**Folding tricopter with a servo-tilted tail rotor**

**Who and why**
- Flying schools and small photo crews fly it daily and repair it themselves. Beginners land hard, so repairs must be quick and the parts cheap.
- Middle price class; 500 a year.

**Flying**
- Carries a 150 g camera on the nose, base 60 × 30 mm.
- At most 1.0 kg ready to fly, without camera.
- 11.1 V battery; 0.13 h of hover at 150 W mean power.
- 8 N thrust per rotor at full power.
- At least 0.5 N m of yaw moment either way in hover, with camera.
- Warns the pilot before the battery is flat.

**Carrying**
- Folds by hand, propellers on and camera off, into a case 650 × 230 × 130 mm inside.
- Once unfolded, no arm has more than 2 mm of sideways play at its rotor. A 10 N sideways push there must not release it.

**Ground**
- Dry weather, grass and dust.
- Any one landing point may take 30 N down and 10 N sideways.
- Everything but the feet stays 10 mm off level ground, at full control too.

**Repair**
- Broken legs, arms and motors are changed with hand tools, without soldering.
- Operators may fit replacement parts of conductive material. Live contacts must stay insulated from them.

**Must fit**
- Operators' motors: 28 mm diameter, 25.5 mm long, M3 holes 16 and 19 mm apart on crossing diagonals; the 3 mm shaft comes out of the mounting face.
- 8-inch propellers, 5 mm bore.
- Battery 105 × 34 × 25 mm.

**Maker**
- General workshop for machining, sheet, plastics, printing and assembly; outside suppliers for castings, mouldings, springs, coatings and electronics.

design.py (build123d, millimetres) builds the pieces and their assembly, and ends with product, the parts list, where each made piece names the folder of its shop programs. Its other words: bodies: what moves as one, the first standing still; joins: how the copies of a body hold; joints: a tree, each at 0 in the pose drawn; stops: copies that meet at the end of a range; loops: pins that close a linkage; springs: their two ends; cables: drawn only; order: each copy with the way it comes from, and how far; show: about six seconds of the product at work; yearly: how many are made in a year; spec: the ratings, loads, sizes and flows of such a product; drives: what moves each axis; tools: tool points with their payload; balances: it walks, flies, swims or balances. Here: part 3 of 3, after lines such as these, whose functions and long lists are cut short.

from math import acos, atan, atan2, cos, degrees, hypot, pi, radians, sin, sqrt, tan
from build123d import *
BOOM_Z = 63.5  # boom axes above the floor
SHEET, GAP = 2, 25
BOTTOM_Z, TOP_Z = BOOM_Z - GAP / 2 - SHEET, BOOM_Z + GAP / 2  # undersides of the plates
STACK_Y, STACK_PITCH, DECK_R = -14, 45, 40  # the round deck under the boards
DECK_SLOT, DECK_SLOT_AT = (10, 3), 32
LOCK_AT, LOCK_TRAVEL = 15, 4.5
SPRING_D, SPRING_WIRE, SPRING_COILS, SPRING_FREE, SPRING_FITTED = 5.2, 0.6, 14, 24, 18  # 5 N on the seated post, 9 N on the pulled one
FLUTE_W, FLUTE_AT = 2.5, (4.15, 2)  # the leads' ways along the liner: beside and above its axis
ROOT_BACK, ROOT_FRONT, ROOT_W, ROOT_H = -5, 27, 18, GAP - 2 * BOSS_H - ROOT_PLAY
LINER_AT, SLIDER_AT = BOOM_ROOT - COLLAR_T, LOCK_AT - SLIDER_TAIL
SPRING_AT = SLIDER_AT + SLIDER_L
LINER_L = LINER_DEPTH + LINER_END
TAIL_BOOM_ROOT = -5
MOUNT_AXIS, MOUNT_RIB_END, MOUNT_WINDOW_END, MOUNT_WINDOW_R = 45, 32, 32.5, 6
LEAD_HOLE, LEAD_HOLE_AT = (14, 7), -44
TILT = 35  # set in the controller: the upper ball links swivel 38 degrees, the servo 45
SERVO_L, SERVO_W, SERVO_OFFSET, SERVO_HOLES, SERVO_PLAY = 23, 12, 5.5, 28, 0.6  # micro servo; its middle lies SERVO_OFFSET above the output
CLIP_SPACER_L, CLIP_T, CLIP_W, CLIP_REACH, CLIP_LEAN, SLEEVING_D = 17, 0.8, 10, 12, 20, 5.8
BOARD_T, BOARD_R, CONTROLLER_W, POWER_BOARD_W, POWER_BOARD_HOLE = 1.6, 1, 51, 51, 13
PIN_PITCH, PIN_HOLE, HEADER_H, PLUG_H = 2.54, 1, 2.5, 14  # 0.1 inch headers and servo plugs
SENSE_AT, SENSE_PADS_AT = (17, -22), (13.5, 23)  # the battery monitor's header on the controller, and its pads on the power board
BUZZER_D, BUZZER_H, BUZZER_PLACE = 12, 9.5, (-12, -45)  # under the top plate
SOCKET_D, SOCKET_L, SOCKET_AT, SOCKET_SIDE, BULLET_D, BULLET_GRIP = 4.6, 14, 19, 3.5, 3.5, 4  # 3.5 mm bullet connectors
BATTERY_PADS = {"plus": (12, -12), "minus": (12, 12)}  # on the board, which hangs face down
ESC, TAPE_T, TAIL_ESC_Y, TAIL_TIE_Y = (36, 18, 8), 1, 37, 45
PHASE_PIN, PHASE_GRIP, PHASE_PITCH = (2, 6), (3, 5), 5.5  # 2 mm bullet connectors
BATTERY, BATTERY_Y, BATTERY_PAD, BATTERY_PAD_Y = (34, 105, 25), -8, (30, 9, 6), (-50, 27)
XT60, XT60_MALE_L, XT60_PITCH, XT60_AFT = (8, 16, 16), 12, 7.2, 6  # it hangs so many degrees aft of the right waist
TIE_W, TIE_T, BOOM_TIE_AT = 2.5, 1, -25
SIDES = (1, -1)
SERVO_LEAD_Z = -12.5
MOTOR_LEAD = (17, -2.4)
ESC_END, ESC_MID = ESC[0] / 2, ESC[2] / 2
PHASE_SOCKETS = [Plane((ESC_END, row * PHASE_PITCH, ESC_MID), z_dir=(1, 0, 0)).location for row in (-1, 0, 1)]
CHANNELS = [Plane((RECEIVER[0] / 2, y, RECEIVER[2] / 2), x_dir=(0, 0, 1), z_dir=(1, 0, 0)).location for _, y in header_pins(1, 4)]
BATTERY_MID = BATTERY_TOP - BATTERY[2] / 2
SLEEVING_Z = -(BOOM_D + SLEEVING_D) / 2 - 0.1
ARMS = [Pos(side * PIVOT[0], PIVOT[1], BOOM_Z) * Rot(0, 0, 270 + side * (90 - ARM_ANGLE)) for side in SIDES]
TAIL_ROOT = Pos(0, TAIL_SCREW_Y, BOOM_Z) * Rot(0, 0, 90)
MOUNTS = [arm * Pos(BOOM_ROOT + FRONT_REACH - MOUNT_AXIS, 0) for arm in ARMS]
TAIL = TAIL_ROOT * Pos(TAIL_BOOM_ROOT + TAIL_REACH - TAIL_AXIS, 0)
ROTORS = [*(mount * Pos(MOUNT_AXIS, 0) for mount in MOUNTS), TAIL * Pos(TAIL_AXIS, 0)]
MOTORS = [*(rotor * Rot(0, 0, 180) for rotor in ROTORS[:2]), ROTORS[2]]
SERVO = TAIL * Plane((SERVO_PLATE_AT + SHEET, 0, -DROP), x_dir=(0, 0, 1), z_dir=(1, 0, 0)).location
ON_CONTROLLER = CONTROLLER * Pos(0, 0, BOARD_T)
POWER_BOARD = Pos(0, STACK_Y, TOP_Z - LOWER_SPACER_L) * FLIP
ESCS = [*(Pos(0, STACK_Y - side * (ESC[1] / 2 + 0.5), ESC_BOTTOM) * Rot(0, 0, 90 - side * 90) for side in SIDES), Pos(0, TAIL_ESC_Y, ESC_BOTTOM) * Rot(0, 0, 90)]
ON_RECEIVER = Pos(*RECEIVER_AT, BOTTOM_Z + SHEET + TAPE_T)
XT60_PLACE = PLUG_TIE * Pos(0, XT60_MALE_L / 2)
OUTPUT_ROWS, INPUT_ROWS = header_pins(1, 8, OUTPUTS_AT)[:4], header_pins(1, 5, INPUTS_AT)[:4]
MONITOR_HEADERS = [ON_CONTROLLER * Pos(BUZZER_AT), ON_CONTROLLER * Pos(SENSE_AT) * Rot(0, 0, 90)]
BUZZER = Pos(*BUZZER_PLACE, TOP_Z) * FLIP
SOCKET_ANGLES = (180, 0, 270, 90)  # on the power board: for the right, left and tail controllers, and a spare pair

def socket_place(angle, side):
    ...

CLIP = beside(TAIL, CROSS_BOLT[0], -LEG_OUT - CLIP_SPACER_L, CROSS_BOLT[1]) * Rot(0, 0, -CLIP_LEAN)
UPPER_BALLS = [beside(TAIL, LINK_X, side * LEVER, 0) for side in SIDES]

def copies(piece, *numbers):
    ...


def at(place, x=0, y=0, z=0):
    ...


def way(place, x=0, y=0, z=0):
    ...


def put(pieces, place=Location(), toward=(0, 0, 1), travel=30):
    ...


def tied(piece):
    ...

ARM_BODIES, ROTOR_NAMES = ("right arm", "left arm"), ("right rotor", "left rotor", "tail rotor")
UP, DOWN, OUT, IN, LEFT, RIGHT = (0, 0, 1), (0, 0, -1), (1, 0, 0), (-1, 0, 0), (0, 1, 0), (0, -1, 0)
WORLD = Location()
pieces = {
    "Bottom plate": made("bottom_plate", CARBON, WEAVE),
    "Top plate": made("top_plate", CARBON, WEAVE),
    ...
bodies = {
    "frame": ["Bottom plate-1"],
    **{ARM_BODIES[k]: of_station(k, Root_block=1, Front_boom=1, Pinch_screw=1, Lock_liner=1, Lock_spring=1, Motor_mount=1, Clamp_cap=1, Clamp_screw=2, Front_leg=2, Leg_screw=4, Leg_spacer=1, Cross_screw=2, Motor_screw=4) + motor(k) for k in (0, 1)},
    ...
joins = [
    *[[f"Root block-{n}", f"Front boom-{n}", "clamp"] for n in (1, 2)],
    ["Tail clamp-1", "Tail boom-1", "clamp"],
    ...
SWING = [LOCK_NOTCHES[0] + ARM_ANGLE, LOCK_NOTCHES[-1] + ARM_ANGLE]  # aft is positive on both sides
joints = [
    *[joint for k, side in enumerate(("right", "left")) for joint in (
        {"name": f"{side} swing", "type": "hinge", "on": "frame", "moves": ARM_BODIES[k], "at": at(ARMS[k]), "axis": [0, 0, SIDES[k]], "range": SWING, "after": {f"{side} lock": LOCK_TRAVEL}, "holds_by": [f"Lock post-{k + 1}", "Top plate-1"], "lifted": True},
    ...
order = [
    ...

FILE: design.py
    put(copies("Battery pad", 1, 2), toward=DOWN), put(["XT60 plug-1"], toward=DOWN), tied("Plug tie-1"),
    put(["Battery-1"], toward=DOWN), tied("Front strap-1"), tied("Rear strap-1"), put(["XT60 socket-1"], XT60_PLACE, LEFT, 10),
]


def lead(d, colour, *stations):
    """A cable through (body, place, point) stations; a fourth item is its direction there, else it runs on smoothly."""
    points = [Vector(at(place, *point)) for _, place, point, *_ in stations]
    through = []
    for k, (body, place, point, *heading) in enumerate(stations):
        smooth = sum(((b - a).normalized() for a, b in zip(points[max(k - 1, 0):k + 1], points[max(k, 1):k + 2])), Vector())
        through.append([body, at(place, *point), way(place, *heading[0]) if heading else way(WORLD, *smooth)])
    return {"d": d, "finish": f"{INSULATION[colour]} plastic", "through": through}


def fixed(*points):
    return [("frame", WORLD, point) for point in points]


def to_plug(row, side, pin=0):
    """The last bend of a signal lead, from outside the controller down into its plug; pin counts inward from the middle one."""
    x, y, top, wider = *row, HEADER_H + PLUG_H, pin * SIGNAL_D
    return [("frame", ON_CONTROLLER, (x + side * (12 + wider), y, top + 0.5)), ("frame", ON_CONTROLLER, (x + side * 6, y, top + 5.7 + wider), (-side, 0, 0)), ("frame", ON_CONTROLLER, (x - side * pin * PIN_PITCH, y, top), DOWN)]


INSULATION = {"red": "#c8201e", "yellow": "#e3c41c", "black": "#161616", "orange": "#e8661c", "brown": "#5a2f1a"}
PHASE_D, POWER_D, BATTERY_LEAD_D = 2.3, 2.9, 4  # silicone wire of 18, 16 and 12 AWG
SIGNAL_D = 1.3
PHASES = (("red", -1), ("yellow", 0), ("black", 1))
POLES = (("red", 1), ("black", -1))
IN_FLUTES = {row: (side * (FLUTE_AT[0] - 0.05), level * FLUTE_AT[1]) for row, side, level in ((-1, -1, -1), (0, 1, -1), (1, 1, 1))}  # of each phase in the lock liner
IN_SLEEVING = {-1: (-1.2, -0.7), 0: (0, 1.35), 1: (1.2, -0.7)}
SLEEVING_AT, BATTERY_END = -34, BATTERY_Y + BATTERY[1] / 2
TAIL_LOOP = [(31, -46, -35), (89, -50, -34), (107, -41, -26), (116, -24, -19), (112, -7, -10)]  # it hangs under the tilted propeller


def from_esc(k, row):
    return ("frame", ESCS[k] * PHASE_SOCKETS[row + 1], (0, 0, PHASE_GRIP[1]), UP)


def front_phase(k, colour, row):
    """A bow between the plates gives it the length that the folded arm needs."""
    side, arm, (y, z) = SIDES[k], ARM_BODIES[k], IN_FLUTES[row]
    upper = ((32 + 2 * row, -36 + 2.5 * row, 68 + 1.5 * row), (33, -19 - 2 * row, 66 + 2.3 * row))[k]
    bow = [("frame", WORLD, (side * u, v, w), (side * du, dv, dw)) for (u, v, w), du, dv, dw in ((upper, 0, -1, -0.2 * (k == 0)), ((41 - 0.3 * side * y, -49 + 0.4 * side * y, BOOM_Z + 2.4 * row), 1, 0.1, -0.1))]
    return lead(PHASE_D, colour, from_esc(k, row), *bow, (arm, ARMS[k], (ROOT_BACK - 4, y - side * 0.9, z), (1, side * 0.47, 0)),
                (arm, ARMS[k], (ROOT_BACK, y, z), OUT), (arm, ARMS[k], (LINER_AT + LINER_L, y, z), OUT),
                (arm, MOUNTS[k], (0, row * 2.4, MOTOR_LEAD[1]), OUT), (arm, MOUNTS[k], (MOUNT_AXIS - MOTOR_LEAD[0], row * 2.4, MOTOR_LEAD[1]), OUT))

def tail_phase(colour, row):
    y, z = IN_SLEEVING[row]
    return lead(PHASE_D, colour, from_esc(2, row), ("frame", TAIL_ROOT, (TAIL_BOOM_ROOT, y, z), OUT), ("frame", TAIL, (LEAD_HOLE_AT - 14, y, z), OUT),
                ("frame", TAIL, (LEAD_HOLE_AT - 1, y, z - 6)), ("frame", TAIL, (SLEEVING_AT, y, SLEEVING_Z + z), OUT))


def power_lead(k, colour, pole):
    """From its plug on the power board, in a service loop up to the speed controller."""
    turn, across = SOCKET_AT + SOCKET_L + BULLET_GRIP, (-pole if k == 2 else pole) * SOCKET_SIDE
    if k == 2:
        loop = [("frame", ESCS[2], (x, -pole * y, z), (dx, -pole * dy, 0.2)) for x, y, z, dx, dy in ((-4.5, 13, -7.5, 0, 1), (-15, 23, -3.5, -1, 0), (-27.5, 13, 1.5, 0, -1))]
    else:
        loop = [("frame", ESCS[k], (-turn - 7.5, across + 4.7, -1.5)), ("frame", ESCS[k], (-turn, across, ESC_MID), OUT)]
    return lead(POWER_D, colour, ("frame", socket_place(SOCKET_ANGLES[k], pole), (0, 0, SOCKET_L + BULLET_GRIP), UP), *loop, ("frame", ESCS[k], (-ESC_END, across, ESC_MID), OUT))


def battery_lead(colour, pole):
    z = pole * XT60_PITCH / 2
    return lead(BATTERY_LEAD_D, colour, ("frame", WORLD, (-7, BATTERY_END, BATTERY_MID + z), LEFT), ("frame", WORLD, (7.5, BATTERY_END + 19, BATTERY_MID + 4 + z), OUT), ("frame", XT60_PLACE, (0, XT60[1], z), RIGHT))


def board_lead(colour, pole, pad, slant, *way_up):
    """From the battery plug to the power board, where it lies flat on its land. Both pass one window, so the bottom plate goes on and off over the soldered plug."""
    x, y = BATTERY_PADS[pad]
    return lead(BATTERY_LEAD_D, colour, ("frame", XT60_PLACE, (0, -XT60_MALE_L, pole * XT60_PITCH / 2), RIGHT), *fixed(*way_up),
                *[("frame", POWER_BOARD, (x + run, y - slant * run, BOARD_T + BATTERY_LEAD_D / 2), (-1, slant, 0)) for run in (12, 0)])


def servo_core(colour, row):
    """Out of the grommet, between the servo and the cross spacer, and forward under the boom."""
    beside = row * SIGNAL_D
    out_of_cage = [("frame", TAIL, (x, beside, z)) for x, z in ((10.4, -47.2), (7.2, -44.4), (4.4, -40.8), (-6, -40.5))]
    way_in = [(3, 245, 27), (2, 215, 39), (-1, 170, 51), (-13, 120, 55), (-22, 88, 57), (-25, 62, 64), (-31, 30, 69), (-33, 14, 78), (-36, 0, 93)]
    return lead(SIGNAL_D, colour, ("frame", SERVO, (SERVO_OFFSET - SERVO_L / 2 - 1.5, -beside, SERVO_LEAD_Z), IN), *out_of_cage,
                *fixed(*[(x - beside, y, z) for x, y, z in way_in]), *to_plug(OUTPUT_ROWS[3], -1, row))


def monitor_lead(k, colour, pole):
    """From the buzzer (0) or the power board (1), up through the deck's front slot and down into its plug on the controller."""
    side, pin, y = SIDES[1 - k], pole * PIN_PITCH / 2, STACK_Y - DECK_SLOT_AT + (2 * k - 1) * 2 - pole * 0.7
    start = [("frame", BUZZER, (BUZZER_D / 2 - 0.1, 2 + pole * 0.7, BUZZER_H / 2), OUT)] if k == 0 else [
        ("frame", POWER_BOARD, (SENSE_PADS_AT[0] + pin, SENSE_PADS_AT[1], 0), DOWN), ("frame", WORLD, (6.5, y + 2.5, 69.5))]
    top = HEADER_H + PLUG_H
    return lead(SIGNAL_D, colour, *start, *[("frame", WORLD, (0, y, z), UP) for z in (TOP_Z, TOP_Z + SHEET)], *fixed((side * 2, y, 99)),
                ("frame", WORLD, (side * 9, y + 4, 111 + pole * 0.7)), ("frame", MONITOR_HEADERS[k], (-pin, 0, top), DOWN))


def receiver_lead(k):
    return lead(SIGNAL_D, "orange", ("frame", ON_RECEIVER * CHANNELS[k], (0, 0, PLUG_H), UP),
                *fixed((31 + 1.5 * k, 38, 61), (31 + 1.3 * k, 24, 67), (34.5 + 1.4 * k, 12 - 1.8 * k, 77), (36, 2.5 * k - 9, 93)), *to_plug(INPUT_ROWS[k], 1))


# Rail 11.1 V, 51 A at most: battery (2.2 Ah, 66 A) - XT60 (60 A, the hard disconnect) - power board - three pairs of bullet plugs (40 A) - speed controllers (20 A each).
#   Each speed controller drives its motor (17 A at most, 5 A in hover) through three plugged phase leads inside the boom, and throttles it back below 9 V.
#   Battery monitor, 0.5 mA: power board - 10k, which makes the thin lead proof against a short - plug - divider on the controller board. From 10.5 V down the buzzer calls the pilot to land.
# Rail 5 V, 0.15 A: BEC of the right speed controller (2 A) - output 1 - controller board and its 3.3 V regulator - receiver on inputs 1 to 4, buzzer on its own header and transistor.
# Rail 5 V, 0.7 A: BEC of the left speed controller (2 A) - outputs 2 to 8 - servo on output 4. The tail controller's BEC core is left open.
# Outputs 1, 2 and 3 command the right, left and tail speed controllers. Gyro and accelerometer are on the controller board, the tilt potentiometer is in the servo.
# Disarming, or loss of the radio link, stops the motors and centres the servo. There are no brakes.
cables = [
    *[battery_lead(*pole) for pole in POLES],
    board_lead("red", 1, "plus", 0.35, (37, 12, 46.5)),
    board_lead("black", -1, "minus", 0, (39, 14, 40), (42, -0.5, 55), (42, -16, 57), (36, -23.5, 58)),
    *[power_lead(k, *pole) for k in range(3) for pole in POLES],
    *[front_phase(k, *phase) for k in (0, 1) for phase in PHASES],
    *[tail_phase(*phase) for phase in PHASES],
    lead(SLEEVING_D, "black", ("frame", TAIL, (SLEEVING_AT, 0, SLEEVING_Z), OUT), ("frame", TAIL, (BOOM_TIE_AT, 0, SLEEVING_Z), OUT),
         ("frame", CLIP, (-CLIP_W / 2, CLIP_REACH, SLEEVING_D / 2 + 0.1 + CLIP_T), OUT), ("frame", CLIP, (CLIP_W / 2, CLIP_REACH, SLEEVING_D / 2 + 0.1 + CLIP_T), OUT),
         *[("frame", TAIL, point) for point in TAIL_LOOP], ("platform", MOTORS[2], (MOTOR_LEAD[0], 0, MOTOR_LEAD[1]), IN)),
    lead(SIGNAL_D, "orange", ("frame", ESCS[0], (-ESC_END, 0, ESC[2] - 1.5), IN), *fixed((-36, -24, 73.5), (-42, -24, 79), (-38, -21, 92)), *to_plug(OUTPUT_ROWS[0], -1)),
    lead(SIGNAL_D, "orange", ("frame", ESCS[1], (ESC_END, -7, ESC[2] - 1.5), OUT), *fixed((-35, 1, 73.5), (-42, -2, 79), (-38, -11, 92)), *to_plug(OUTPUT_ROWS[1], -1)),
    lead(SIGNAL_D, "orange", ("frame", ESCS[2], (-ESC_END, 7, ESC[2] - 1.5), IN), *fixed((-15, 13, 73.8), (-31, 12.5, 73.5), (-38, 8, 79), (-37, -5, 92)), *to_plug(OUTPUT_ROWS[2], -1)),
    *[servo_core(colour, row) for row, colour in enumerate(("brown", "red", "orange"), -1)],
    *[receiver_lead(k) for k in range(4)],
    *[monitor_lead(k, *pole) for k in (0, 1) for pole in POLES],
]


def spin(turns):
    return {name: 360 * turns for name in ROTOR_NAMES}


def both(joint, value):
    return {f"{side} {joint}": value for side in ("right", "left")}


product = {
    "name": "Tricopter with servo-tilted tail rotor",
    "yearly": 500,
    "pieces": pieces,
    "bodies": bodies,
    "joins": joins,
    "joints": joints,
    "stops": [stop for k, side in enumerate(("right", "left")) for stop in (
        *[{"joint": f"{side} swing", "at": end, "between": [f"Lock post-{k + 1}", "Top plate-1"]} for end in SWING],
        *[{"joint": f"{side} lock", "at": end, "between": [f"Lock post-{k + 1}", stop]} for end, stop in ((0, "Top plate-1"), (LOCK_TRAVEL, f"Root block-{k + 1}"))])],
    "loops": [{"between": [f"{side} rod", "platform"], "type": "ball", "at": at(UPPER_BALLS[k])} for k, side in enumerate(("left", "right"))],
    "springs": [{"copy": f"Lock spring-{k + 1}", "from": [ARM_BODIES[k], at(ARMS[k], SPRING_AT + SPRING_FITTED)], "to": [f"{side} lock", at(ARMS[k], SPRING_AT)]} for k, side in enumerate(("right", "left"))],
    "drives": [
        {"joint": "servo", "by": ["Servo gear case-1", "Servo output-1"], "rated": 0.07, "peak": 0.22, "speed": 600},
        *[{"joint": ROTOR_NAMES[k], "by": [f"Motor stator-{k + 1}", f"Motor bell-{k + 1}"], "rated": 0.1, "peak": 0.13, "speed": 60000} for k in range(3)]],
    "tools": [{"on": "Tray-1", "at": [0, -90, BOTTOM_Z + 2 * SHEET], "payload_kg": 0.15}],
    "balances": True,  # in flight; the servo leans the tail rotor against the torque that three rotors leave over
    "cables": cables,
    "order": order,
    "show": [
        {"move": both("lock", LOCK_TRAVEL), "seconds": 0.3},
        {"move": both("swing", SWING[1]), "seconds": 1},
        {"move": both("swing", 0), "seconds": 1},
        {"move": both("lock", 0), "seconds": 0.3},
        {"move": spin(2), "seconds": 0.8},
        {"move": {**spin(6), "servo": TILT}, "seconds": 0.8, "steady": True},
        {"move": {**spin(13), "servo": -TILT}, "seconds": 1.3, "steady": True},
        {"move": {**spin(17), "servo": 0}, "seconds": 0.8, "steady": True},
    ],
    "spec": {"grams": 880, "volts": 11.1, "watts": 150, "run_hours": 0.13,  # mass ready to fly and mean power in hover, both estimated
             "loads": [{"on": face, "newtons": 8, "way": list(UP), "at": at(rotor)} for face, rotor in zip(("Motor mount-1", "Motor mount-2", "Tilt platform-1"), ROTORS)]},  # full thrust
}
